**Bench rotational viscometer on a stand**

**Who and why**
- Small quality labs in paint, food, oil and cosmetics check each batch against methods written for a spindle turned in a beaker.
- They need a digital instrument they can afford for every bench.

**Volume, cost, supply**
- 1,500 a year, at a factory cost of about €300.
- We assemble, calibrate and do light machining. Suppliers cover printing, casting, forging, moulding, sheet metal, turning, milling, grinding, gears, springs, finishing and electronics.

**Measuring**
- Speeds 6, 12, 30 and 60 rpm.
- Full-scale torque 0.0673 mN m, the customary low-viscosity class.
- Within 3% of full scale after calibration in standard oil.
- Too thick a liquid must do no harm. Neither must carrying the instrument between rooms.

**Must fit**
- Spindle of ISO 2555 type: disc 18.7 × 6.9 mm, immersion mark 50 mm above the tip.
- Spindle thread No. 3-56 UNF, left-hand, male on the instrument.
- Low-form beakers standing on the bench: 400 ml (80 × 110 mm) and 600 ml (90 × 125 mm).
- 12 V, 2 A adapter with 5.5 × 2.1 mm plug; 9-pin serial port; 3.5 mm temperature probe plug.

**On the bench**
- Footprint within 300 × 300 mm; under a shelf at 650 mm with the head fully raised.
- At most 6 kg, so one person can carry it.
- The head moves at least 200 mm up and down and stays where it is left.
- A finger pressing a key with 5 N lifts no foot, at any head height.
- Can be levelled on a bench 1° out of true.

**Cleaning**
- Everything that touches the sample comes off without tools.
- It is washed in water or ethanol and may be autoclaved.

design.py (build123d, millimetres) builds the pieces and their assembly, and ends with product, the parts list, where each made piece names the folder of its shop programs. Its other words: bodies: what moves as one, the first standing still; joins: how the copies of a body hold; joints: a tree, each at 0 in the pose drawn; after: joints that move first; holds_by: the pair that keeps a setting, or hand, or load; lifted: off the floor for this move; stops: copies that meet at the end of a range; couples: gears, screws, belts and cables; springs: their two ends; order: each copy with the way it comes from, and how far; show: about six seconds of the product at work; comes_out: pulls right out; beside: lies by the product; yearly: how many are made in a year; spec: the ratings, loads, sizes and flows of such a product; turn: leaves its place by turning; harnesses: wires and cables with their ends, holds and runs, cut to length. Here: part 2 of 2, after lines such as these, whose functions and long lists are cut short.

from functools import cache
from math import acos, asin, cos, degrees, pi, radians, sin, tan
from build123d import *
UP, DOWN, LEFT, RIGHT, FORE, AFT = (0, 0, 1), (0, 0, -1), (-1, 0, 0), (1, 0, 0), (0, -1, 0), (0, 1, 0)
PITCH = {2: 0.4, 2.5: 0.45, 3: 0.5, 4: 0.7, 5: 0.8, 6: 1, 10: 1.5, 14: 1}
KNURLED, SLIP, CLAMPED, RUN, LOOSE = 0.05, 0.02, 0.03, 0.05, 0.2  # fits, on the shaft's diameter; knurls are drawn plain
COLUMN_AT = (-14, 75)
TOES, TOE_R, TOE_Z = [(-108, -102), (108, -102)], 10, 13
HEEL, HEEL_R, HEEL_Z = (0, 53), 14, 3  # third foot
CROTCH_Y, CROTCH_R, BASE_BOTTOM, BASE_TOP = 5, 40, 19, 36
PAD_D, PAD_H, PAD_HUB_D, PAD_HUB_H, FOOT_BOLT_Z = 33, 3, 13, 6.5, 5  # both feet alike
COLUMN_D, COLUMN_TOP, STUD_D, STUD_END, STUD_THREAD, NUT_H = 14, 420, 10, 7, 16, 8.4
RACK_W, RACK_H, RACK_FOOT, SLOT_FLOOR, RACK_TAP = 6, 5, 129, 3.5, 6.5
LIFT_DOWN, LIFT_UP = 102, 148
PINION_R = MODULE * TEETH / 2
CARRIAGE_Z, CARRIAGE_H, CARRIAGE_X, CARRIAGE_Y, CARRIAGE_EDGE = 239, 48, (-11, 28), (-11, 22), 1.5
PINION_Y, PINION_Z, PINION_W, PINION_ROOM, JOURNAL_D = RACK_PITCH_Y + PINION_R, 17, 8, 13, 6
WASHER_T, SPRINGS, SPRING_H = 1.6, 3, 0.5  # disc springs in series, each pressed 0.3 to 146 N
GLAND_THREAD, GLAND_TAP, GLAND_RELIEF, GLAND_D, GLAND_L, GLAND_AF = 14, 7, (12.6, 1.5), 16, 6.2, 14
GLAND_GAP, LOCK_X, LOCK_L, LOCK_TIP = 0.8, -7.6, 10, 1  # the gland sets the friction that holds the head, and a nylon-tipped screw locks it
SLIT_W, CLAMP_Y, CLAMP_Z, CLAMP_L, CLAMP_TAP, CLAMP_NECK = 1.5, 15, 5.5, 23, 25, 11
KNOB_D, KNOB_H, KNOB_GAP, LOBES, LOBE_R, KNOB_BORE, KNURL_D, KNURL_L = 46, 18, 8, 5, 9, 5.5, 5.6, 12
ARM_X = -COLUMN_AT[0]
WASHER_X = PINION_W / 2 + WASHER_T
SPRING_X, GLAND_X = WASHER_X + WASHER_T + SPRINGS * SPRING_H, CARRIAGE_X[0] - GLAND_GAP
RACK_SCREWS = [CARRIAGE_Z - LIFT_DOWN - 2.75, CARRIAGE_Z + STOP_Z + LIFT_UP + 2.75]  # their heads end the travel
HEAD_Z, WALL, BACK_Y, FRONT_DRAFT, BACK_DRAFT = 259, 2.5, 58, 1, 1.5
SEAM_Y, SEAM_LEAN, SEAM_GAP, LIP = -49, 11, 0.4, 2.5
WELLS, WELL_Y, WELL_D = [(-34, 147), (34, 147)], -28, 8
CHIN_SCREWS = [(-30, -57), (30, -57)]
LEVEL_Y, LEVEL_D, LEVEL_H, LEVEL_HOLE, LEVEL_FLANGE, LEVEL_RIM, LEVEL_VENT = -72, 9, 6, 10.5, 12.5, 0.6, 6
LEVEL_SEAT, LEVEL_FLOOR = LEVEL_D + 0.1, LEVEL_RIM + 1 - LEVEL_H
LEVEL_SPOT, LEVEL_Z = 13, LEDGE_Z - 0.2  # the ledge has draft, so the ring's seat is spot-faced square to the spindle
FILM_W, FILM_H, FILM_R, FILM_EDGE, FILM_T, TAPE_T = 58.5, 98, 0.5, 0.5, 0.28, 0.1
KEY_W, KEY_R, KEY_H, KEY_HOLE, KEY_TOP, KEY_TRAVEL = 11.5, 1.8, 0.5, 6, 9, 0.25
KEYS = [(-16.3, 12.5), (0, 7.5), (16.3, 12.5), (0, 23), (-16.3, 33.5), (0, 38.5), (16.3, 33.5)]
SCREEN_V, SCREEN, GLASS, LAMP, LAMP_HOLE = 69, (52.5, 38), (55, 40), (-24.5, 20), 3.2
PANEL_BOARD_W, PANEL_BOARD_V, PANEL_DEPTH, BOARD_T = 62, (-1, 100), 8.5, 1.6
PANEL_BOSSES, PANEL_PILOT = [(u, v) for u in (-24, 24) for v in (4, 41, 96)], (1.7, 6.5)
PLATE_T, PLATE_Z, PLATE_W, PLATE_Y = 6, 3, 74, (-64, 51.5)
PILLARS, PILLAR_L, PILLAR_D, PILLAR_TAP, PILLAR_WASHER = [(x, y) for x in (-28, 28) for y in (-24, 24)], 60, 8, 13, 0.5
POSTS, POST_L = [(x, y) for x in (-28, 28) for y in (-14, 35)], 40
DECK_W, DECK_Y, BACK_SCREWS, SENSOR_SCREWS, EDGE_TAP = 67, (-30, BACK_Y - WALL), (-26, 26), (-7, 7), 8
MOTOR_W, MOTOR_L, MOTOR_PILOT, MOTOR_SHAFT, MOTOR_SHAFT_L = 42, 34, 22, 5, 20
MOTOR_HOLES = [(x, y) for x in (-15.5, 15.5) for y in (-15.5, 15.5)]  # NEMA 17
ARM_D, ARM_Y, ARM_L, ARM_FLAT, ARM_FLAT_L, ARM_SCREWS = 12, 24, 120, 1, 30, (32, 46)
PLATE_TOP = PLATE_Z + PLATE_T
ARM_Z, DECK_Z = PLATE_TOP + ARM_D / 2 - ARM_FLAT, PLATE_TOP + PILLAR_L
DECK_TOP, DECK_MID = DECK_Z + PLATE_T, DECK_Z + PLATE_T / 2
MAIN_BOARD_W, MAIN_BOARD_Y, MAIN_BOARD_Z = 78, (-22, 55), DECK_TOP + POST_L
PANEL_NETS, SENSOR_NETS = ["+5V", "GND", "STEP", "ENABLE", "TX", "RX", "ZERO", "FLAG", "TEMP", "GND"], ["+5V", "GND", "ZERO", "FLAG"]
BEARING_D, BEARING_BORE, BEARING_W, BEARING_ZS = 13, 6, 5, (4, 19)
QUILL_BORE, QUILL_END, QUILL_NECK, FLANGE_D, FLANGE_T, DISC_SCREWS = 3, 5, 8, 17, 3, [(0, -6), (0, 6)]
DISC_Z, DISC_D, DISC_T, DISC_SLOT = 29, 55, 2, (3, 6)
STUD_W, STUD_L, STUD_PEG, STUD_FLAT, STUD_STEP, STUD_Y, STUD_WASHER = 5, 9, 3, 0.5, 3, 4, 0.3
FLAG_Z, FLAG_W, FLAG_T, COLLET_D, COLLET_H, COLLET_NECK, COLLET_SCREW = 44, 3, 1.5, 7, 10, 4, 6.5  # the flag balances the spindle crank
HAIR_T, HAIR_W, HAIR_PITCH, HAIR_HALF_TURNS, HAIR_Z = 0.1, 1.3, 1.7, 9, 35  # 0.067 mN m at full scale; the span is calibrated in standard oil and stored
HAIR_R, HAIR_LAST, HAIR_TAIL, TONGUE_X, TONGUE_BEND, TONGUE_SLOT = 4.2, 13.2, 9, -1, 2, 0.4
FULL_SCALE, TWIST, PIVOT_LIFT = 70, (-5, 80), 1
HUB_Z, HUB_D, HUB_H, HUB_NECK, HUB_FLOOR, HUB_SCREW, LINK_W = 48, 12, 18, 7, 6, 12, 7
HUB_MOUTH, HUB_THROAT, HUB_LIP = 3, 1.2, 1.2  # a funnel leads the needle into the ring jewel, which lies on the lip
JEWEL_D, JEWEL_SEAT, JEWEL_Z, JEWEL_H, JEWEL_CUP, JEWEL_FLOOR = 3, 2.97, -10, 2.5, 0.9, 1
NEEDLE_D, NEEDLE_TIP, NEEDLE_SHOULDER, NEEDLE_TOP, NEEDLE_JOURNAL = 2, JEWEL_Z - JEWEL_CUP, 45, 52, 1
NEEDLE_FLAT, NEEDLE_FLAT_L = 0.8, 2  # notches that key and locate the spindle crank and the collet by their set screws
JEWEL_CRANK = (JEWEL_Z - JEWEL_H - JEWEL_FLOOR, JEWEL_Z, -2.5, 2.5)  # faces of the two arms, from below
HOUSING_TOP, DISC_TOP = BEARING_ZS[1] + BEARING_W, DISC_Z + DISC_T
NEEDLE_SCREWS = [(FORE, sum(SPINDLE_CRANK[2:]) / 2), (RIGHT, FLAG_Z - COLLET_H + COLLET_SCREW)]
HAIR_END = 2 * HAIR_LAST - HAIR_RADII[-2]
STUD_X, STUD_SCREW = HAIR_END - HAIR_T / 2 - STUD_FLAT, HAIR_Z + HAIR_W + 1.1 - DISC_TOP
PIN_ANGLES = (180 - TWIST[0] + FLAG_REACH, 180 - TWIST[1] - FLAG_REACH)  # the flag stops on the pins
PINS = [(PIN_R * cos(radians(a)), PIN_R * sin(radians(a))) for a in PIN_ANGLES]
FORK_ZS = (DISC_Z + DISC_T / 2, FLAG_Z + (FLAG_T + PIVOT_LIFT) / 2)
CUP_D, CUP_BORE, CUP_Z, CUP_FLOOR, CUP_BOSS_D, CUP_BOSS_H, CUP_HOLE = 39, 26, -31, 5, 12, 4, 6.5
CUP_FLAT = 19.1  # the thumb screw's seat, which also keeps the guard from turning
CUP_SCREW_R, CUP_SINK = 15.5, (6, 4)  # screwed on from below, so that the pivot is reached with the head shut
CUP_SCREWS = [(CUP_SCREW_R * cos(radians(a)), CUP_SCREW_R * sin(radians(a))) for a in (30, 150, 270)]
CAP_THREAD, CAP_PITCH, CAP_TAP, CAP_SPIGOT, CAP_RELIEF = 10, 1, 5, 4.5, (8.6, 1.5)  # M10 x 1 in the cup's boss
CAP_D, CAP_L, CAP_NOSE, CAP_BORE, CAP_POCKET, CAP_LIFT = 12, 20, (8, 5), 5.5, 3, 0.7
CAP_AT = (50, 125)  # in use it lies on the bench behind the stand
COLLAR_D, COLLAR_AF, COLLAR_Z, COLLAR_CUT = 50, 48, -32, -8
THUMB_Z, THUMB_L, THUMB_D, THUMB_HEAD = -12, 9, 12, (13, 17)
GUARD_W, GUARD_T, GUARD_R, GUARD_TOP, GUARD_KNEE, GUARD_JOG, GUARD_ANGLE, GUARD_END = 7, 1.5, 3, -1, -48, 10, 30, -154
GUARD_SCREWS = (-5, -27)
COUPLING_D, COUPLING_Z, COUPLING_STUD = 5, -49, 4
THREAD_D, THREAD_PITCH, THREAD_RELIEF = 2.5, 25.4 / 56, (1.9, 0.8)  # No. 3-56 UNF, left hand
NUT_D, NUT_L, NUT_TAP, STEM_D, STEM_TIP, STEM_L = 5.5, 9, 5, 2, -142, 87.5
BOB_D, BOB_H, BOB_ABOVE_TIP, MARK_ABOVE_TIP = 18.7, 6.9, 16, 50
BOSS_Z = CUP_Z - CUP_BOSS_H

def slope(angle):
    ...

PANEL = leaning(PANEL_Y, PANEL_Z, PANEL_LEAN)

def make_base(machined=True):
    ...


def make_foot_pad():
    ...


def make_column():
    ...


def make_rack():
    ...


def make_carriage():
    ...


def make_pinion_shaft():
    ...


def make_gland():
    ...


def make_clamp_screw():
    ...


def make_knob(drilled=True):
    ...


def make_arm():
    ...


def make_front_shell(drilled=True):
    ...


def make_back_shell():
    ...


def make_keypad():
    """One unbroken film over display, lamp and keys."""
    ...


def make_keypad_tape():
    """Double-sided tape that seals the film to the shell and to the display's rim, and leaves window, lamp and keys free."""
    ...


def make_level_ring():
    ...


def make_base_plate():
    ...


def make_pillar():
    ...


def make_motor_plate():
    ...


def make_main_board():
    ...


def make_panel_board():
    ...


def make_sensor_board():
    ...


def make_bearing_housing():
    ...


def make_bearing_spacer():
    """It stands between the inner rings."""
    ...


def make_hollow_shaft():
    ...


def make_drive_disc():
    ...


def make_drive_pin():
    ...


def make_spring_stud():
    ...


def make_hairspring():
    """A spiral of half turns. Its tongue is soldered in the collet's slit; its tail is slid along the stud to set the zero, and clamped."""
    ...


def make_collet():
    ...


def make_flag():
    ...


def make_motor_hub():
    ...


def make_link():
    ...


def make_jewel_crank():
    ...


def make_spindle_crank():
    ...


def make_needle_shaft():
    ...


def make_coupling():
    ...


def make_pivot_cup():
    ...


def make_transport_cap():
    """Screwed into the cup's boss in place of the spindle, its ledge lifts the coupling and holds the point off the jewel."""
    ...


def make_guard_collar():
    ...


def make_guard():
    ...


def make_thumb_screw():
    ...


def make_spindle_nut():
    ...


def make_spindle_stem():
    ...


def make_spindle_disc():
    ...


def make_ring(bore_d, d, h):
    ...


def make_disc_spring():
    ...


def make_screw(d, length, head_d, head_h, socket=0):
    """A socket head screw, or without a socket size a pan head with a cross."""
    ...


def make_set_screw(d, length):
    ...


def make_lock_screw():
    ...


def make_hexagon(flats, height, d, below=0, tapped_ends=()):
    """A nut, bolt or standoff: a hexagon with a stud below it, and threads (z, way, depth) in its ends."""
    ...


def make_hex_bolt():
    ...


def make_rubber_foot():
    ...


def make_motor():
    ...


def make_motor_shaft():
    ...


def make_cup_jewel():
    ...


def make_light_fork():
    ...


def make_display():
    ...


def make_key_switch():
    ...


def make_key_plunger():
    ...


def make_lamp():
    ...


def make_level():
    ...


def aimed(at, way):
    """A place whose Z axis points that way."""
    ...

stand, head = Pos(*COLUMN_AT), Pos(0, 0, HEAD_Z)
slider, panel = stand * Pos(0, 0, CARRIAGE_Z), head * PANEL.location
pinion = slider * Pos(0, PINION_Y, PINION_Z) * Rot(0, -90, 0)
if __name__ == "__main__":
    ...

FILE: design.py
    clamp = slider * Pos(CARRIAGE_X[1], CLAMP_Y, CLAMP_Z) * Rot(0, 90, 0)
    board = panel * Pos(0, 0, -PANEL_DEPTH)
    sensors = head * Plane((DECK_W / 2, 0, 0), FORE, LEFT).location
    pad, bolt, knob, pin, fork = make_foot_pad(), make_hex_bolt(), make_knob(), make_drive_pin(), make_light_fork()
    washer, switch, plunger = make_ring(6.4, 12, WASHER_T), make_key_switch(), make_key_plunger()
    inner, outer = make_ring(BEARING_BORE, 8.2, BEARING_W), make_ring(8.4, BEARING_D, BEARING_W)
    pillar, washer_m3, disc_spring = make_pillar(), make_ring(3.2, 7, PILLAR_WASHER), make_disc_spring()
    post = make_hexagon(5.5, POST_L, 3, 6, [(POST_L, DOWN, 10)])
    cap_m3x10, cap_m3x12, cap_m4x12 = make_screw(3, 10, 5.5, 3, 2.5), make_screw(3, 12, 5.5, 3, 2.5), make_screw(4, 12, 7, 4, 3)
    pan_m3x8, pan_m2x5, pan_m25x5 = make_screw(3, 8, 5.6, 2.4), make_screw(2, 5, 4, 1.6), make_screw(2.5, 5, 5, 2.1)
    tapping_22, tapping_29, set_m2x3 = make_screw(2.2, 6.5, 4.2, 1.8), make_screw(2.9, 13, 5.5, 2.4), make_set_screw(2, 3)
    pillar_ends = [head * aimed((x, y, z), way) for z, way in ((PLATE_Z, DOWN), (DECK_TOP, UP)) for x, y in PILLARS]
    stud_face = head * aimed((HAIR_END + HAIR_T / 2, STUD_Y, DISC_TOP + STUD_SCREW), RIGHT)
    cap_m3x35, chin_z = make_screw(3, 35, 5.5, 3, 2.5), (SEAM_Y - CHIN_SCREWS[0][1] - 2.8) * slope(FRONT_DRAFT)

    assembly = Compound(children=[
        stand * make_base(),  # Base-1
        stand * Pos(*HEEL, HEEL_Z) * make_rubber_foot(),  # Rubber foot-1
        *[stand * Pos(x, y) * pad for x, y in TOES],  # Foot pad
        *[stand * Pos(x, y, FOOT_BOLT_Z) * Rot(180, 0, 0) * bolt for x, y in TOES],  # Foot bolt
        stand * make_column(),  # Column-1
        stand * Pos(0, 0, BASE_BOTTOM - 2) * make_ring(10.5, 20, 2),  # Column washer-1
        stand * Pos(0, 0, BASE_BOTTOM - 2 - NUT_H) * make_hexagon(16, NUT_H, STUD_D, 0, [(0, UP, NUT_H)]),  # Column nut-1
        stand * make_rack(),  # Rack-1
        *[stand * aimed((0, SLOT_FLOOR + RACK_H, z), AFT) * cap_m3x10 for z in RACK_SCREWS],  # Rack screw
        slider * make_carriage(),  # Carriage-1
        pinion * Rot(0, 0, -90) * make_pinion_shaft(),  # Pinion shaft-1
        *[pinion * Pos(0, 0, z) * washer for z in (-WASHER_X, PINION_W / 2)],  # Friction washer
        pinion * Pos(0, 0, -WASHER_X - WASHER_T) * washer,  # Thrust washer-1
        *[pinion * Pos(0, 0, (k + 0.5) * SPRING_H - SPRING_X) * Rot(180 * k, 0, 0) * disc_spring for k in range(SPRINGS)],  # Disc spring
        pinion * Pos(0, 0, -GLAND_X) * make_gland(),  # Gland-1
        slider * aimed((LOCK_X, PINION_Y, PINION_Z - GLAND_THREAD / 2 - LOCK_L), DOWN) * make_lock_screw(),  # Lock screw-1
        pinion * Pos(0, 0, KNOB_GAP - CARRIAGE_X[0]) * knob,  # Knob-1
        clamp * make_clamp_screw(),  # Clamp screw-1
        clamp * Pos(0, 0, KNOB_GAP) * knob,  # Knob-2
        head * Pos(0, ARM_Y, ARM_Z) * Rot(-90, 0, 0) * make_arm(),  # Arm-1
        *[head * aimed((0, y, PLATE_Z), DOWN) * cap_m4x12 for y in ARM_SCREWS],  # Arm screw
        head * make_front_shell(),  # Front shell-1
        head * make_back_shell(),  # Back shell-1
        *[head * aimed((x, WELL_Y + WALL, z), AFT) * tapping_29 for x, z in WELLS],  # Well screw
        *[head * aimed((x, y, chin_z), DOWN) * pan_m3x8 for x, y in CHIN_SCREWS],  # Shell screw
        *[head * aimed((x, BACK_Y, DECK_MID), AFT) * pan_m3x8 for x in BACK_SCREWS],  # Shell screw
        panel * make_keypad_tape(),  # Keypad tape-1
        panel * Pos(0, 0, TAPE_T) * make_keypad(),  # Keypad-1
        head * Pos(0, LEVEL_Y, LEVEL_Z) * make_level_ring(),  # Level ring-1
        head * Pos(0, LEVEL_Y, LEVEL_Z + LEVEL_FLOOR) * make_level(),  # Bubble level-1
        board * Rot(0, 180, 0) * make_panel_board(),  # Panel board-1
        board * Pos(0, SCREEN_V) * make_display(),  # Display-1
        board * Pos(*LAMP) * make_lamp(),  # Lamp-1
        *[board * Pos(u, v) * switch for u, v in KEYS],  # Key switch
        *[board * Pos(u, v) * plunger for u, v in KEYS],  # Key plunger
        *[board * aimed((u, v, -BOARD_T), DOWN) * tapping_22 for u, v in PANEL_BOSSES],  # Panel screw
        head * Pos(0, 0, PLATE_Z) * make_base_plate(),  # Base plate-1
        head * Pos(0, 0, DECK_Z) * make_motor_plate(),  # Motor plate-1
        *[head * Pos(x, y, PLATE_TOP) * pillar for x, y in PILLARS],  # Pillar
        *[end * washer_m3 for end in pillar_ends],  # Pillar washer
        *[end * Pos(0, 0, PILLAR_WASHER) * cap_m3x12 for end in pillar_ends],  # Pillar screw
        *[head * Pos(x, y, DECK_TOP) * post for x, y in POSTS],  # Post
        head * Pos(0, 0, MAIN_BOARD_Z) * make_main_board(),  # Main board-1
        *[head * Pos(x, y, MAIN_BOARD_Z + BOARD_T) * pan_m3x8 for x, y in POSTS],  # Board screw
        sensors * Pos(0, 0, -BOARD_T) * make_sensor_board(),  # Sensor board-1
        *[sensors * aimed((y, DECK_MID, -BOARD_T), DOWN) * pan_m3x8 for y in SENSOR_SCREWS],  # Board screw
        *[sensors * Pos(0, z) * fork for z in FORK_ZS],  # Light fork
        head * Pos(0, 0, DECK_TOP) * make_motor(),  # Motor-1
        head * Pos(0, 0, DECK_TOP) * make_motor_shaft(),  # Motor shaft-1
        *[head * aimed((x, y, DECK_Z), DOWN) * cap_m3x10 for x, y in MOTOR_HOLES],  # Motor screw
        head * Pos(0, 0, HUB_Z) * make_motor_hub(),  # Motor hub-1
        head * aimed((MOTOR_SHAFT / 2 - 0.5 + 4, 0, HUB_Z + HUB_SCREW), RIGHT) * make_set_screw(3, 4),  # Hub screw-1
        head * Pos(0, 0, HUB_Z + HUB_LIP) * make_ring(NEEDLE_JOURNAL, JEWEL_SEAT, 1.5),  # Ring jewel-1
        head * Pos(0, 0, HUB_Z) * Rot(0, 0, PIN_ANGLES[0]) * make_link(),  # Link-1
        head * make_bearing_housing(),  # Bearing housing-1
        *[head * Pos(0, 0, z) * outer for z in BEARING_ZS],  # Bearing outer ring
        *[head * Pos(0, 0, z) * inner for z in BEARING_ZS],  # Bearing inner ring
        head * Pos(0, 0, BEARING_ZS[0] + BEARING_W) * make_bearing_spacer(),  # Bearing spacer-1
        head * make_hollow_shaft(),  # Hollow shaft-1
        head * Pos(0, 0, DISC_Z) * make_drive_disc(),  # Drive disc-1
        *[head * Pos(x, y, DISC_TOP) * pan_m2x5 for x, y in DISC_SCREWS],  # Disc screw
        *[head * Pos(x, y, DISC_TOP) * pin for x, y in PINS],  # Drive pin
        head * Pos(STUD_X, STUD_Y, DISC_TOP) * make_spring_stud(),  # Spring stud-1
        stud_face * make_ring(2.2, 5, STUD_WASHER),  # Stud washer-1
        stud_face * Pos(0, 0, STUD_WASHER) * make_screw(2, 4, 4, 1.6),  # Stud screw-1
        head * Rot(0, 0, 180) * make_jewel_crank(),  # Jewel crank-1
        head * Pos(0, 0, JEWEL_Z) * make_cup_jewel(),  # Cup jewel-1
        head * aimed(((QUILL_END - SLIP) / 2 + 3, 0, sum(JEWEL_CRANK[2:]) / 2), RIGHT) * set_m2x3,  # Set screw-1
        head * make_needle_shaft(),  # Needle shaft-1
        head * make_spindle_crank(),  # Spindle crank-1
        *[head * aimed((0, 0, z), way) * Pos(0, 0, NEEDLE_FLAT + 3) * set_m2x3 for way, z in NEEDLE_SCREWS],  # Set screw
        head * make_coupling(),  # Coupling-1
        head * Pos(0, 0, FLAG_Z - COLLET_H) * make_collet(),  # Collet-1
        head * Pos(0, 0, FLAG_Z) * make_flag(),  # Flag-1
        head * Pos(0, 0, HAIR_Z) * make_hairspring(),  # Hairspring-1
        head * make_pivot_cup(),  # Pivot cup-1
        *[head * aimed((x, y, CUP_Z + CUP_SINK[1]), DOWN) * cap_m3x35 for x, y in CUP_SCREWS],  # Cup screw
        head * make_guard_collar(),  # Guard collar-1
        head * make_guard(),  # Guard-1
        *[head * aimed((way[0] * (COLLAR_AF / 2 + GUARD_T), 0, z), way) * pan_m25x5 for way in (LEFT, RIGHT) for z in GUARD_SCREWS],  # Guard screw
        head * aimed((0, CUP_FLAT, THUMB_Z), AFT) * make_thumb_screw(),  # Thumb screw-1
        head * Pos(0, 0, COUPLING_Z) * make_spindle_nut(),  # Spindle nut-1
        head * Pos(0, 0, STEM_TIP) * make_spindle_stem(),  # Spindle stem-1
        head * Pos(0, 0, STEM_TIP + BOB_ABOVE_TIP) * make_spindle_disc(),  # Spindle disc-1
        aimed((*CAP_AT, CAP_D / 2), LEFT) * make_transport_cap(),  # Transport cap-1
    ])


def copies(name, last, first=1):
    return [f"{name}-{k}" for k in range(first, last + 1)]


def made(name, material, finish, **more):
    return {name: {"folder": name.lower().replace(" ", "_"), "material": material, "finish": finish, **more}}


def bought(name, sold_as, **more):
    return {name: {"bought": sold_as, **more}}


def thread(male, d, start, end, pitch=None):
    return {"male": male, "d": d, "pitch": pitch or PITCH[d], "from": start, "to": end}


def put(names, way=None, travel=40):
    return {"put": [names] if isinstance(names, str) else names, **({"from": way, "travel": travel} if way else {})}


def group(name, *steps):
    return {"group": name, "steps": list(steps)}


def in_head(x, y, z):
    return [x, y, HEAD_Z + z]


def on_panel(u, v, w=0):
    return in_head(*PANEL.from_local_coords((u, v, w)))


def plug(board, ref):
    return {"board": board + " board-1", "ref": ref}


def pin_to_pin(nets, end, size, colours):
    return [[net, f"main.{k}", f"{end}.{k}", f"{size} {colour}", 0.1] for k, (net, colour) in enumerate(zip(nets, colours.split()), 1)]


def act(name, joint, grip, at, hold, by, curve):
    return {"act": name, "joint": joint, "from": curve[0][0], "to": curve[-1][0], "grip": grip, "at": at, "hold": hold, "by": by, "curve": curve, "source": "worked"}


def on_carriage(x, y, z):
    return [COLUMN_AT[0] + x, COLUMN_AT[1] + y, CARRIAGE_Z + z]


ALUMINIUM, BRASS, STAINLESS, WETTED = "aluminium 6061-T6", "brass C360", "stainless steel 303", "stainless steel 316"
SPINDLE_TURNS = 360 * COUPLING_STUD / THREAD_PITCH
OUTWARD, INWARD = list(PANEL.z_dir), list(-PANEL.z_dir)
MM_PER_DEGREE = radians(PINION_R)
STEPPER, TACT = "stepper motor NEMA 17 x 34, 0.9 degree, 12 V 0.4 A 4.8 W", "tact switch 6 x 6 x 9, 1.6 N"

product = {
    "name": "Rotational viscometer on a rod stand",
    "yearly": 1500,
    "pieces": {
        **made("Base", "cast iron", "#1c1c1c paint"),
        **made("Foot pad", "PA6", "#3a3836 plastic"),
        **made("Column", STAINLESS, "stainless steel"),
        **made("Rack", "steel C45", "nickel"),
        **made("Carriage", ALUMINIUM, "aluminium", threads=[thread(False, GLAND_THREAD, (CARRIAGE_X[0], PINION_Y, PINION_Z), (CARRIAGE_X[0] + GLAND_TAP, PINION_Y, PINION_Z)),
                                                            thread(False, 6, (ARM_X - SLIT_W / 2, CLAMP_Y, CLAMP_Z), (CARRIAGE_X[1] - CLAMP_TAP, CLAMP_Y, CLAMP_Z))]),
        **made("Pinion shaft", "alloy steel 42CrMo4", "nickel"),
        **made("Gland", BRASS, "nickel", threads=[thread(True, GLAND_THREAD, (0, 0, -GLAND_RELIEF[1]), (0, 0, GLAND_X + WASHER_X))]),
        **made("Clamp screw", STAINLESS, "stainless steel", threads=[thread(True, 6, (0, 0, -4), (0, 0, -CLAMP_L))]),
        **made("Knob", "PA6-GF30", "black plastic"),
        **made("Arm", STAINLESS, "stainless steel"),
        **made("Front shell", "ABS", "#34383c plastic"),
        **made("Back shell", "ABS", "#34383c plastic"),
        **made("Keypad", "PETG", "clear", flexible=True),
        **made("Keypad tape", "polyester film", "#141414 plastic", flexible=True),
        **made("Level ring", STAINLESS, "stainless steel"),
        **made("Base plate", ALUMINIUM, "aluminium"),
        **made("Motor plate", ALUMINIUM, "aluminium"),
        **made("Pillar", ALUMINIUM, "aluminium"),
        **made("Main board", "FR4", "green plastic"),
        **made("Panel board", "FR4", "green plastic"),
        **made("Sensor board", "FR4", "green plastic"),
        **made("Motor hub", BRASS, "brass"),
        **made("Link", "brass C260", "brass"),
        **made("Bearing housing", ALUMINIUM, "aluminium"),
        **made("Bearing spacer", ALUMINIUM, "aluminium"),
        **made("Hollow shaft", STAINLESS, "stainless steel"),
        **made("Drive disc", ALUMINIUM, "aluminium"),
        **made("Drive pin", BRASS, "brass"),
        **made("Spring stud", BRASS, "brass"),
        **made("Jewel crank", ALUMINIUM, "aluminium"),
        **made("Spindle crank", ALUMINIUM, "aluminium"),
        **made("Needle shaft", "stainless steel 420", "stainless steel"),
        **made("Coupling", STAINLESS, "stainless steel", threads=[thread(True, THREAD_D, (0, 0, COUPLING_Z - 0.8), (0, 0, COUPLING_Z - COUPLING_STUD), THREAD_PITCH)]),
        **made("Collet", BRASS, "brass"),
        **made("Flag", "brass C260", "brass"),
        **made("Hairspring", "beryllium copper", "bronze", flexible=True),
        **made("Pivot cup", ALUMINIUM, "aluminium", threads=[thread(False, CAP_THREAD, (0, 0, BOSS_Z), (0, 0, BOSS_Z + CAP_TAP), CAP_PITCH)]),
        **made("Transport cap", "acetal (POM)", "#f0d020 plastic", threads=[thread(True, CAP_THREAD, (0, 0, CAP_RELIEF[1]), (0, 0, CAP_SPIGOT), CAP_PITCH)]),
        **made("Guard collar", ALUMINIUM, "aluminium", threads=[thread(False, 4, (0, CUP_D / 2, THUMB_Z), (0, COLLAR_D / 2, THUMB_Z))]),
        **made("Guard", WETTED, "stainless steel"),
        **made("Thumb screw", STAINLESS, "stainless steel", threads=[thread(True, 4, (0, 0, 0), (0, 0, THUMB_L - 2))]),
        **made("Spindle nut", WETTED, "stainless steel", threads=[thread(False, THREAD_D, (0, 0, 0), (0, 0, -NUT_TAP), THREAD_PITCH)]),
        **made("Spindle stem", WETTED, "stainless steel"),
        **made("Spindle disc", WETTED, "stainless steel"),
        **bought("Rubber foot", "FOOT 12x3"),
        **bought("Foot bolt", "ISO4017 M5x16"),
        **bought("Column washer", "ISO7089 M10"),
        **bought("Column nut", "ISO4032 M10"),
        **bought("Rack screw", "ISO4762 M3x10"),
        **bought("Friction washer", "NYLON M6"),
        **bought("Thrust washer", "ISO7089 M6"),
        **bought("Arm screw", "ISO4762 M4x12"),
        **bought("Well screw", "TAPPING 2.9x13"),
        **bought("Shell screw", "ISO7045 M3x8"),
        **bought("Panel screw", "TAPPING 2.2x6.5"),
        **bought("Pillar screw", "ISO4762 M3x12"),
        **bought("Pillar washer", "ISO7089 M3"),
        **bought("Board screw", "ISO7045 M3x8"),
        **bought("Motor screw", "ISO4762 M3x10"),
        **bought("Hub screw", "ISO4026 M3x4"),
        **bought("Disc screw", "ISO7045 M2x5"),
        **bought("Stud screw", "ISO7045 M2x4"),
        **bought("Stud washer", "ISO7089 M2"),
        **bought("Set screw", "ISO4026 M2x3"),
        **bought("Cup screw", "ISO4762 M3x35 A2"),
        **bought("Guard screw", "ISO7045 M2.5x5 A2"),
        **bought("Bearing outer ring", "BEARING 686"),
        **bought("Bearing inner ring", "BEARING 686"),
        **bought("Disc spring", "disc spring DIN 2093 C 12.5 x 6.2 x 0.35, free height 0.8, 146 N at 0.5", material="spring steel", finish="blackened steel", grams=0.25, flexible=True),
        **bought("Lock screw", "set screw M3 x 10 with a nylon tip", material="steel", finish="blackened steel", grams=0.4, threads=[thread(True, 3, (0, 0, 0), (0, 0, LOCK_TIP - LOCK_L))]),
        **bought("Post", "hexagon standoff M3 x 40, male-female", material="brass", finish="brass", grams=8, threads=[thread(True, 3, (0, 0, 0), (0, 0, -6)), thread(False, 3, (0, 0, POST_L), (0, 0, POST_L - 10))]),
        **bought("Motor", STEPPER, material="steel", finish="blackened steel", grams=224, threads=[thread(False, 3, (x, y, 0), (x, y, 5)) for x, y in MOTOR_HOLES]),
        **bought("Motor shaft", STEPPER, material="steel", finish="steel", grams=6),
        **bought("Cup jewel", "sapphire cup jewel R0.5 in a brass setting 2.97 x 2.5", material="sapphire", finish="#b0203a plastic", grams=0.1),
        **bought("Ring jewel", "ruby ring jewel in a brass setting 1 x 2.97 x 1.5", material="sapphire", finish="#b0203a plastic", grams=0.06),
        **bought("Light fork", "slotted optical sensor ITR9608, 5 mm gap", material="PC", finish="black plastic", grams=1),
        **bought("Display", "LCD module 128 x 64, blue backlight, 5 V 0.3 W", material="glass", finish="#3a62e0 plastic", grams=22),
        **bought("Lamp", "LED 3 mm green on a spacer, 2 V 10 mA", material="PC", finish="#58b030 plastic", grams=0.3),
        **bought("Key switch", TACT, material="PA6", finish="black plastic", grams=0.2),
        **bought("Key plunger", TACT, material="PA6", finish="black plastic", grams=0.1),
        **bought("Bubble level", "circular bubble level 9 x 6", material="aluminium", finish="aluminium", grams=1),
    },

    "bodies": {
        "stand": ["Base-1", "Rubber foot-1", "Column-1", "Column washer-1", "Column nut-1", "Rack-1", *copies("Rack screw", 2)],
        "left foot": ["Foot pad-1", "Foot bolt-1"],
        "right foot": ["Foot pad-2", "Foot bolt-2"],
        "carriage": ["Carriage-1", "Gland-1", "Lock screw-1", *copies("Friction washer", 2), "Thrust washer-1", *copies("Disc spring", SPRINGS)],
        "head": ["Arm-1", *copies("Arm screw", 2), "Front shell-1", "Back shell-1",
                 *copies("Well screw", 2), *copies("Shell screw", 4), "Keypad-1", "Keypad tape-1", "Level ring-1", "Bubble level-1", "Panel board-1", "Display-1", "Lamp-1",
                 *copies("Key switch", 7), *copies("Panel screw", 6), "Base plate-1", "Motor plate-1", *copies("Pillar", 4),
                 *copies("Pillar screw", 8), *copies("Pillar washer", 8), *copies("Post", 4), "Main board-1", "Sensor board-1", *copies("Board screw", 6), *copies("Light fork", 2),
                 "Motor-1", *copies("Motor screw", 4), "Bearing housing-1", *copies("Bearing outer ring", 2), "Pivot cup-1", *copies("Cup screw", 3)],
        "pinion": ["Pinion shaft-1", "Knob-1"],
        "clamp": ["Clamp screw-1", "Knob-2"],
        "motor": ["Motor shaft-1", "Motor hub-1", "Hub screw-1", "Ring jewel-1", "Link-1"],
        "rotor": ["Hollow shaft-1", *copies("Bearing inner ring", 2), "Bearing spacer-1", "Drive disc-1", *copies("Disc screw", 2), *copies("Drive pin", 2), "Spring stud-1",
                  "Stud washer-1", "Stud screw-1", "Jewel crank-1", "Cup jewel-1", "Set screw-1"],
        "needle": ["Needle shaft-1", "Spindle crank-1", "Coupling-1", "Collet-1", "Flag-1", "Hairspring-1", *copies("Set screw", 3, 2)],
        "spindle": ["Spindle nut-1", "Spindle stem-1", "Spindle disc-1"],
        "guard": ["Guard collar-1", "Guard-1", *copies("Guard screw", 4)],
        "thumb screw": ["Thumb screw-1"],
        **{f"key {k}": [f"Key plunger-{k}"] for k in range(1, 8)},
    },
    "joins": [  # the set screws and the disc screws also have thread-locker, which is not listed
        ["Rubber foot-1", "Base-1", "glue"], *[[f"Foot pad-{k}", f"Foot bolt-{k}", "overmould"] for k in (1, 2)],
        ["Knob-1", "Pinion shaft-1", "press"], ["Knob-2", "Clamp screw-1", "press"],  # hot, like an insert, so that the plastic flows into the knurl
        *[["Keypad tape-1", other, "glue"] for other in ("Keypad-1", "Front shell-1", "Display-1")],
        ["Level ring-1", "Front shell-1", "glue"], ["Bubble level-1", "Level ring-1", "glue"],
        *[[part, "Panel board-1", "solder"] for part in ("Display-1", "Lamp-1", *copies("Key switch", 7))],
        *[[fork, "Sensor board-1", "solder"] for fork in copies("Light fork", 2)],
        ["Bearing housing-1", "Base plate-1", "glue"], *[[ring, "Bearing housing-1", "glue"] for ring in copies("Bearing outer ring", 2)],  # retaining compound; shoulders carry the load
        *[[ring, "Hollow shaft-1", "press"] for ring in copies("Bearing inner ring", 2)],
        *[[peg, "Drive disc-1", "press"] for peg in ("Spring stud-1", *copies("Drive pin", 2))],
        ["Link-1", "Motor hub-1", "solder"], ["Ring jewel-1", "Motor hub-1", "glue"], ["Cup jewel-1", "Jewel crank-1", "glue"], ["Coupling-1", "Spindle crank-1", "press"],
        ["Flag-1", "Collet-1", "solder"], ["Hairspring-1", "Collet-1", "solder"],
        ["Spindle stem-1", "Spindle nut-1", "weld"], ["Spindle disc-1", "Spindle stem-1", "weld"],  # by laser, all round, in a jig; the spindle is then straightened to 0.3 of run-out
    ],
    "joints": [
        *[{"name": foot, "type": "screw", "on": "stand", "moves": foot, "at": [COLUMN_AT[0] + x, COLUMN_AT[1] + y, 0], "axis": UP, "pitch": PITCH[5], "range": [-10 * 360, (TOE_Z - PAD_HUB_H) / PITCH[5] * 360],
           "lifted": True, "comes_out": True} for foot, (x, y) in zip(("left foot", "right foot"), TOES)],  # in levelling, a foot stays on the bench and jacks the stand up
        {"name": "lift", "type": "slide", "on": "stand", "moves": "carriage", "at": on_carriage(0, 0, PINION_Z), "axis": UP, "range": [-LIFT_DOWN, LIFT_UP]},
        {"name": "knob", "type": "hinge", "on": "carriage", "moves": "pinion", "at": on_carriage(0, PINION_Y, PINION_Z), "axis": RIGHT,
         "range": [-LIFT_DOWN / MM_PER_DEGREE, LIFT_UP / MM_PER_DEGREE], "holds_by": ["Friction washer-2", "Pinion shaft-1"]},
        {"name": "clamp", "type": "screw", "on": "carriage", "moves": "clamp", "at": on_carriage(ARM_X, CLAMP_Y, CLAMP_Z), "axis": RIGHT, "pitch": PITCH[6], "range": [0, 9 * 360], "comes_out": True},
        {"name": "reach", "type": "turn-slide", "on": "carriage", "moves": "head", "at": in_head(0, COLUMN_AT[1], ARM_Z), "axis": FORE, "comes_out": True,
         "range": {"slide": [BACK_Y - COLUMN_AT[1] - CARRIAGE_Y[0], ARM_Y + ARM_L - COLUMN_AT[1] - CARRIAGE_Y[0]]}, "after": {"clamp": 180}, "holds_by": ["Carriage-1", "Arm-1"]},
        {"name": "motor", "type": "hinge", "on": "head", "moves": "motor", "at": in_head(0, 0, DECK_TOP), "axis": UP},
        {"name": "rotor", "type": "hinge", "on": "head", "moves": "rotor", "at": in_head(0, 0, PLATE_TOP), "axis": UP},
        {"name": "twist", "type": "turn-slide", "on": "rotor", "moves": "needle", "at": in_head(0, 0, NEEDLE_TIP), "axis": UP,
         "range": {"turn": [-TWIST[1], -TWIST[0]], "slide": [0, PIVOT_LIFT]}},
        {"name": "spindle", "type": "screw", "on": "needle", "moves": "spindle", "at": in_head(0, 0, COUPLING_Z), "axis": DOWN, "pitch": -THREAD_PITCH, "range": [-SPINDLE_TURNS, 0], "comes_out": True},
        {"name": "guard", "type": "turn-slide", "on": "head", "moves": "guard", "at": in_head(0, 0, THUMB_Z), "axis": DOWN, "range": {"slide": [0, PLATE_Z - CUP_Z]}, "comes_out": True,
         "after": {"thumb screw": 720}, "holds_by": ["Thumb screw-1", "Pivot cup-1"]},
        {"name": "thumb screw", "type": "screw", "on": "guard", "moves": "thumb screw", "at": in_head(0, COLLAR_D / 2, THUMB_Z), "axis": AFT, "pitch": PITCH[4], "range": [0, 8 * 360], "comes_out": True},
        *[{"name": f"key {k}", "type": "slide", "on": "head", "moves": f"key {k}", "at": on_panel(u, v), "axis": INWARD, "range": [0, KEY_TRAVEL]} for k, (u, v) in enumerate(KEYS, 1)],
    ],
    "stops": [
        {"joint": "lift", "at": -LIFT_DOWN, "between": ["Carriage-1", "Rack screw-1"]},
        {"joint": "lift", "at": LIFT_UP, "between": ["Carriage-1", "Rack screw-2"]},
        {"joint": "twist.turn", "at": -TWIST[0], "between": ["Flag-1", "Drive pin-1"]},
        {"joint": "twist.turn", "at": -TWIST[1], "between": ["Flag-1", "Drive pin-2"]},
        {"joint": "twist.slide", "at": 0, "between": ["Needle shaft-1", "Cup jewel-1"]},
        {"joint": "twist.slide", "at": PIVOT_LIFT, "between": ["Spindle crank-1", "Jewel crank-1"]},
        {"joint": "reach.slide", "at": BACK_Y - COLUMN_AT[1] - CARRIAGE_Y[0], "between": ["Back shell-1", "Carriage-1"]},
        {"joint": "guard.slide", "at": 0, "between": ["Guard collar-1", "Base plate-1"]},
        {"joint": "thumb screw", "at": 0, "between": ["Thumb screw-1", "Pivot cup-1"]},
        *[{"joint": f"key {k}", "at": KEY_TRAVEL, "between": [f"Key plunger-{k}", f"Key switch-{k}"]} for k in range(1, 8)],
    ],
    "springs": [{"copy": "Hairspring-1", "from": ["rotor", in_head(HAIR_END, HAIR_TAIL, HAIR_Z + HAIR_W / 2)], "to": ["needle", in_head(TONGUE_X, -TONGUE_BEND, HAIR_Z + HAIR_W / 2)]}],
    "couples": [
        {"follows": "lift", "drive": "knob", "ratio": MM_PER_DEGREE, "between": ["Rack-1", "Pinion shaft-1"]},
        {"follows": "rotor", "drive": "motor", "ratio": 1, "between": ["Drive pin-1", "Link-1"]},
    ],
    "beside": ["Transport cap-1"],
    "order": [
        put("Base-1"), put("Rubber foot-1", DOWN),
        *[step for k in (1, 2) for step in (group(f"foot {k}", put(f"Foot bolt-{k}"), put(f"Foot pad-{k}", DOWN)), put(f"@foot {k}", DOWN))],
        group("column", put("Column-1"), put("Rack-1", AFT), put("Rack screw-1", AFT),
              group("carriage", put("Carriage-1"), *[put(spring, LEFT) for spring in copies("Disc spring", SPRINGS)], put("Thrust washer-1", LEFT), put("Friction washer-1", LEFT),
                    group("clamp", put("Clamp screw-1"), put("Knob-2", RIGHT)), put("@clamp", RIGHT)),
              put("@carriage", UP, 200), put("Rack screw-2", AFT),
              put("Pinion shaft-1", LEFT, 60), put("Friction washer-2", LEFT), put("Gland-1", LEFT), put("Lock screw-1", DOWN), put("Knob-1", LEFT)),
        put("@column", UP), put("Column washer-1", DOWN), put("Column nut-1", DOWN),
        group("head",
              put("Base plate-1"), put("Bearing housing-1", UP),
              group("rotor", put("Hollow shaft-1"), put(["Bearing outer ring-2", "Bearing inner ring-2"], DOWN), put("Bearing spacer-1", DOWN),
                    put(["Bearing outer ring-1", "Bearing inner ring-1"], DOWN)),
              put("@rotor", UP),
              group("jewel crank", put("Jewel crank-1"), put("Cup jewel-1", UP)), put("@jewel crank", DOWN), put("Set screw-1", RIGHT, 60),
              group("spindle crank", put("Spindle crank-1"), put("Coupling-1", DOWN)), put("@spindle crank", RIGHT, 60),
              put("Needle shaft-1", UP, 60), put("Set screw-2", FORE, 70),
              group("disc", put("Drive disc-1"), put(["Spring stud-1", *copies("Drive pin", 2)], UP)), put("@disc", UP), put(copies("Disc screw", 2), UP),
              group("collet", put("Collet-1"), put("Flag-1", UP), put("Hairspring-1", DOWN)), put("@collet", UP), put("Set screw-3", RIGHT, 60),
              put("Stud washer-1", RIGHT), put("Stud screw-1", RIGHT),
              put(copies("Pillar", 4), UP, 60), put(copies("Pillar washer", 4), DOWN, 70), put(copies("Pillar screw", 4), DOWN, 70),
              group("motor", put("Motor plate-1"), put(["Motor-1", "Motor shaft-1"], UP), put(copies("Motor screw", 4), DOWN),
                    group("hub", put("Motor hub-1"), put("Link-1", DOWN), put("Ring jewel-1", UP)), put("@hub", DOWN), put("Hub screw-1", RIGHT)),
              put("@motor", UP), put(copies("Pillar washer", 8, 5), UP, 60), put(copies("Pillar screw", 8, 5), UP, 60),
              group("sensors", put("Sensor board-1"), put(copies("Light fork", 2), LEFT)), put("@sensors", RIGHT), put(copies("Board screw", 6, 5), RIGHT),
              put(copies("Post", 4), UP, 60), put("Main board-1", UP), put(copies("Board screw", 4), UP),
              group("front", put("Front shell-1"), put("Level ring-1", UP, 160), put("Bubble level-1", UP, 160),
                    group("panel", put("Panel board-1"), put(["Display-1", "Lamp-1"], OUTWARD), *[put([f"Key switch-{k}", f"Key plunger-{k}"], OUTWARD) for k in range(1, 8)]),
                    put("@panel", INWARD, 60), put(copies("Panel screw", 6), INWARD, 60), put("Keypad tape-1", FORE), put("Keypad-1", FORE)),
              put("@front", FORE, 60), put(copies("Shell screw", 2), DOWN, 70),
              put("Back shell-1", AFT, 120), put(copies("Shell screw", 4, 3), AFT), put(copies("Well screw", 2), AFT, 110),
              put("Pivot cup-1", DOWN, 70), put(copies("Cup screw", 3), DOWN, 70),
              put("Arm-1", AFT), put(copies("Arm screw", 2), DOWN, 70),
              group("guard", put("Guard collar-1"), put("Guard-1", FORE), put(copies("Guard screw", 2), LEFT), put(copies("Guard screw", 4, 3), RIGHT)),
              put("@guard", DOWN, 70), put("Thumb screw-1", AFT, 130)),
        put("@head", FORE, 200),
        group("spindle", put("Spindle stem-1"), put("Spindle disc-1", DOWN), put("Spindle nut-1", UP)),
        {"put": ["@spindle"], "path": [[0, 0, -COUPLING_STUD - 1], [0, -120, 0]]},
        put("Transport cap-1", UP),
    ],
    "harnesses": [
        {"name": "Motor", "after": "Board screw-4",
         "ends": {"main": plug("Main", "J3"), "motor": {"on": "Motor-1", "by": "JST PH 6", "at": in_head(-MOTOR_W / 2 - 5, 0, DECK_TOP + MOTOR_L - 4.5), "out": LEFT, "row": FORE}},
         "runs": [["main", 60, in_head(-39, 4, 136), in_head(-45, 2, 118), "motor"]],
         "wires": [[net, f"main.{k}", f"motor.{pin}", "AWG26 " + colour, 0.4] for k, (net, pin, colour) in enumerate((("A1", 1, "black"), ("A2", 4, "green"), ("B2", 6, "blue"), ("B1", 3, "red")), 1)]},
        {"name": "Sensors", "after": "Board screw-4",
         "ends": {"main": plug("Main", "J6"), "forks": plug("Sensor", "J1")},
         "runs": [["main", 65, in_head(39, 2, 134), in_head(45, 1, 118), "forks"]],
         "wires": pin_to_pin(SENSOR_NETS, "forks", "AWG28", "red black yellow white")},
        {"name": "Panel", "after": "@front",
         "ends": {"main": plug("Main", "J7"), "panel": plug("Panel", "J1")},
         "runs": [["main", 80, in_head(8, -4, 148), "panel"]],
         "wires": pin_to_pin(PANEL_NETS, "panel", "AWG28", "red black orange brown green blue yellow white violet grey")},
    ],
    "spec": {
        "size": [None, None, 430], "grams": 4800, "volts": 12, "watts": 6, "rpm": 60, "range_c": [5, 100],
        "wetted": ["Spindle stem-1", "Spindle disc-1", "Guard-1"], "meets": ["water", "ethanol", "autoclave"],
        "mates": [["Motor plate-1", "NEMA 17"]],
        "work": [{"drive": "knob", "by": "hand", "out": "lift", "travel": LIFT_DOWN + LIFT_UP, "newtons": 16},
                 {"drive": "motor", "by": "motor", "out": "rotor", "travel": 360, "newtons": 0.0673, "rated": 70}],
        "loads": [{"joint": "knob", "newton_metres": 2}, {"joint": "clamp", "newton_metres": 2}, {"joint": "twist.turn", "newton_metres": 0.07}],
        "acts": [
            act("level foot", "left foot", "Foot pad-1", [COLUMN_AT[0] + TOES[0][0] - PAD_D / 2, COLUMN_AT[1] + TOES[0][1], PAD_H / 2], "Base-1", [["Foot bolt-1", "Base-1"], "the pad rubbing on the bench"], [[0, 45], [-30, 35], [-1080, 35]]),
            act("clamp arm", "clamp", "Knob-2", on_carriage(CARRIAGE_X[1] + KNOB_GAP + KNOB_H / 2, CLAMP_Y + KNOB_D / 2, CLAMP_Z), "Carriage-1", [["Clamp screw-1", "Carriage-1"]], [[180, 10], [57, 10], [31, 65], [0, 1200]]),
            act("fit guard", "guard.slide", "Guard collar-1", in_head(0, COLLAR_D / 2, GUARD_SCREWS[1]), "Pivot cup-1", [["Guard collar-1", "Pivot cup-1"]], [[PLATE_Z - CUP_Z, 0.8], [0, 0.8]]),
            act("tighten guard", "thumb screw", "Thumb screw-1", in_head(THUMB_D / 2, CUP_FLAT + sum(THUMB_HEAD) / 2, THUMB_Z), "Guard collar-1", [["Thumb screw-1", "Guard collar-1"], ["Thumb screw-1", "Pivot cup-1"]], [[720, 3], [20, 3], [0, 150]]),
            act("lift coupling", "twist.slide", "Coupling-1", in_head(COUPLING_D / 2, 0, COUPLING_Z + 6), "Pivot cup-1", [], [[0, 0.3], [PIVOT_LIFT, 0.3]]),
            act("screw spindle on", "spindle", "Spindle nut-1", in_head(NUT_D / 2, 0, COUPLING_Z - 3), "Coupling-1", [["Spindle nut-1", "Coupling-1"]], [[-SPINDLE_TURNS, 0.5], [-15, 0.5], [0, 20]]),
            act("check pivot", "twist.turn", "Spindle nut-1", in_head(NUT_D / 2, 0, COUPLING_Z - 3), "Pivot cup-1", ["Hairspring-1"], [[0, 0], [-14, 0.014]]),
            act("lower head", "knob", "Knob-1", on_carriage(CARRIAGE_X[0] - KNOB_GAP - KNOB_H / 2, PINION_Y + KNOB_D / 2, PINION_Z), "Base-1", ["Disc spring-1", ["Friction washer-2", "Pinion shaft-1"]], [[0, 240], [-10, 190], [-1000, 190]]),
            act("key press", "key 1", "Key plunger-1", on_panel(*KEYS[0], KEY_TOP - PANEL_DEPTH), "Back shell-1", ["the switch's dome", "the film"], [[0, 0.5], [0.15, 2.9], [0.22, 2.6], [KEY_TRAVEL, 3.5]]),  # the finger is on the film, which gives 0.1 before it meets the plunger
        ],
    },
    "show": [
        {"move": {"knob": -800}, "seconds": 1.5},
        {"move": {"key 1": KEY_TRAVEL}, "light": True, "seconds": 0.2},
        {"move": {"key 1": 0, "key 4": KEY_TRAVEL}, "seconds": 0.2},
        {"move": {"motor": 240, "twist.turn": -0.345 * FULL_SCALE, "key 4": 0}, "seconds": 0.8},
        {"move": {"motor": 1080}, "seconds": 2.3, "steady": True},
        {"move": {"knob": 600, "twist.turn": 0}, "seconds": 1.5},
    ],
}
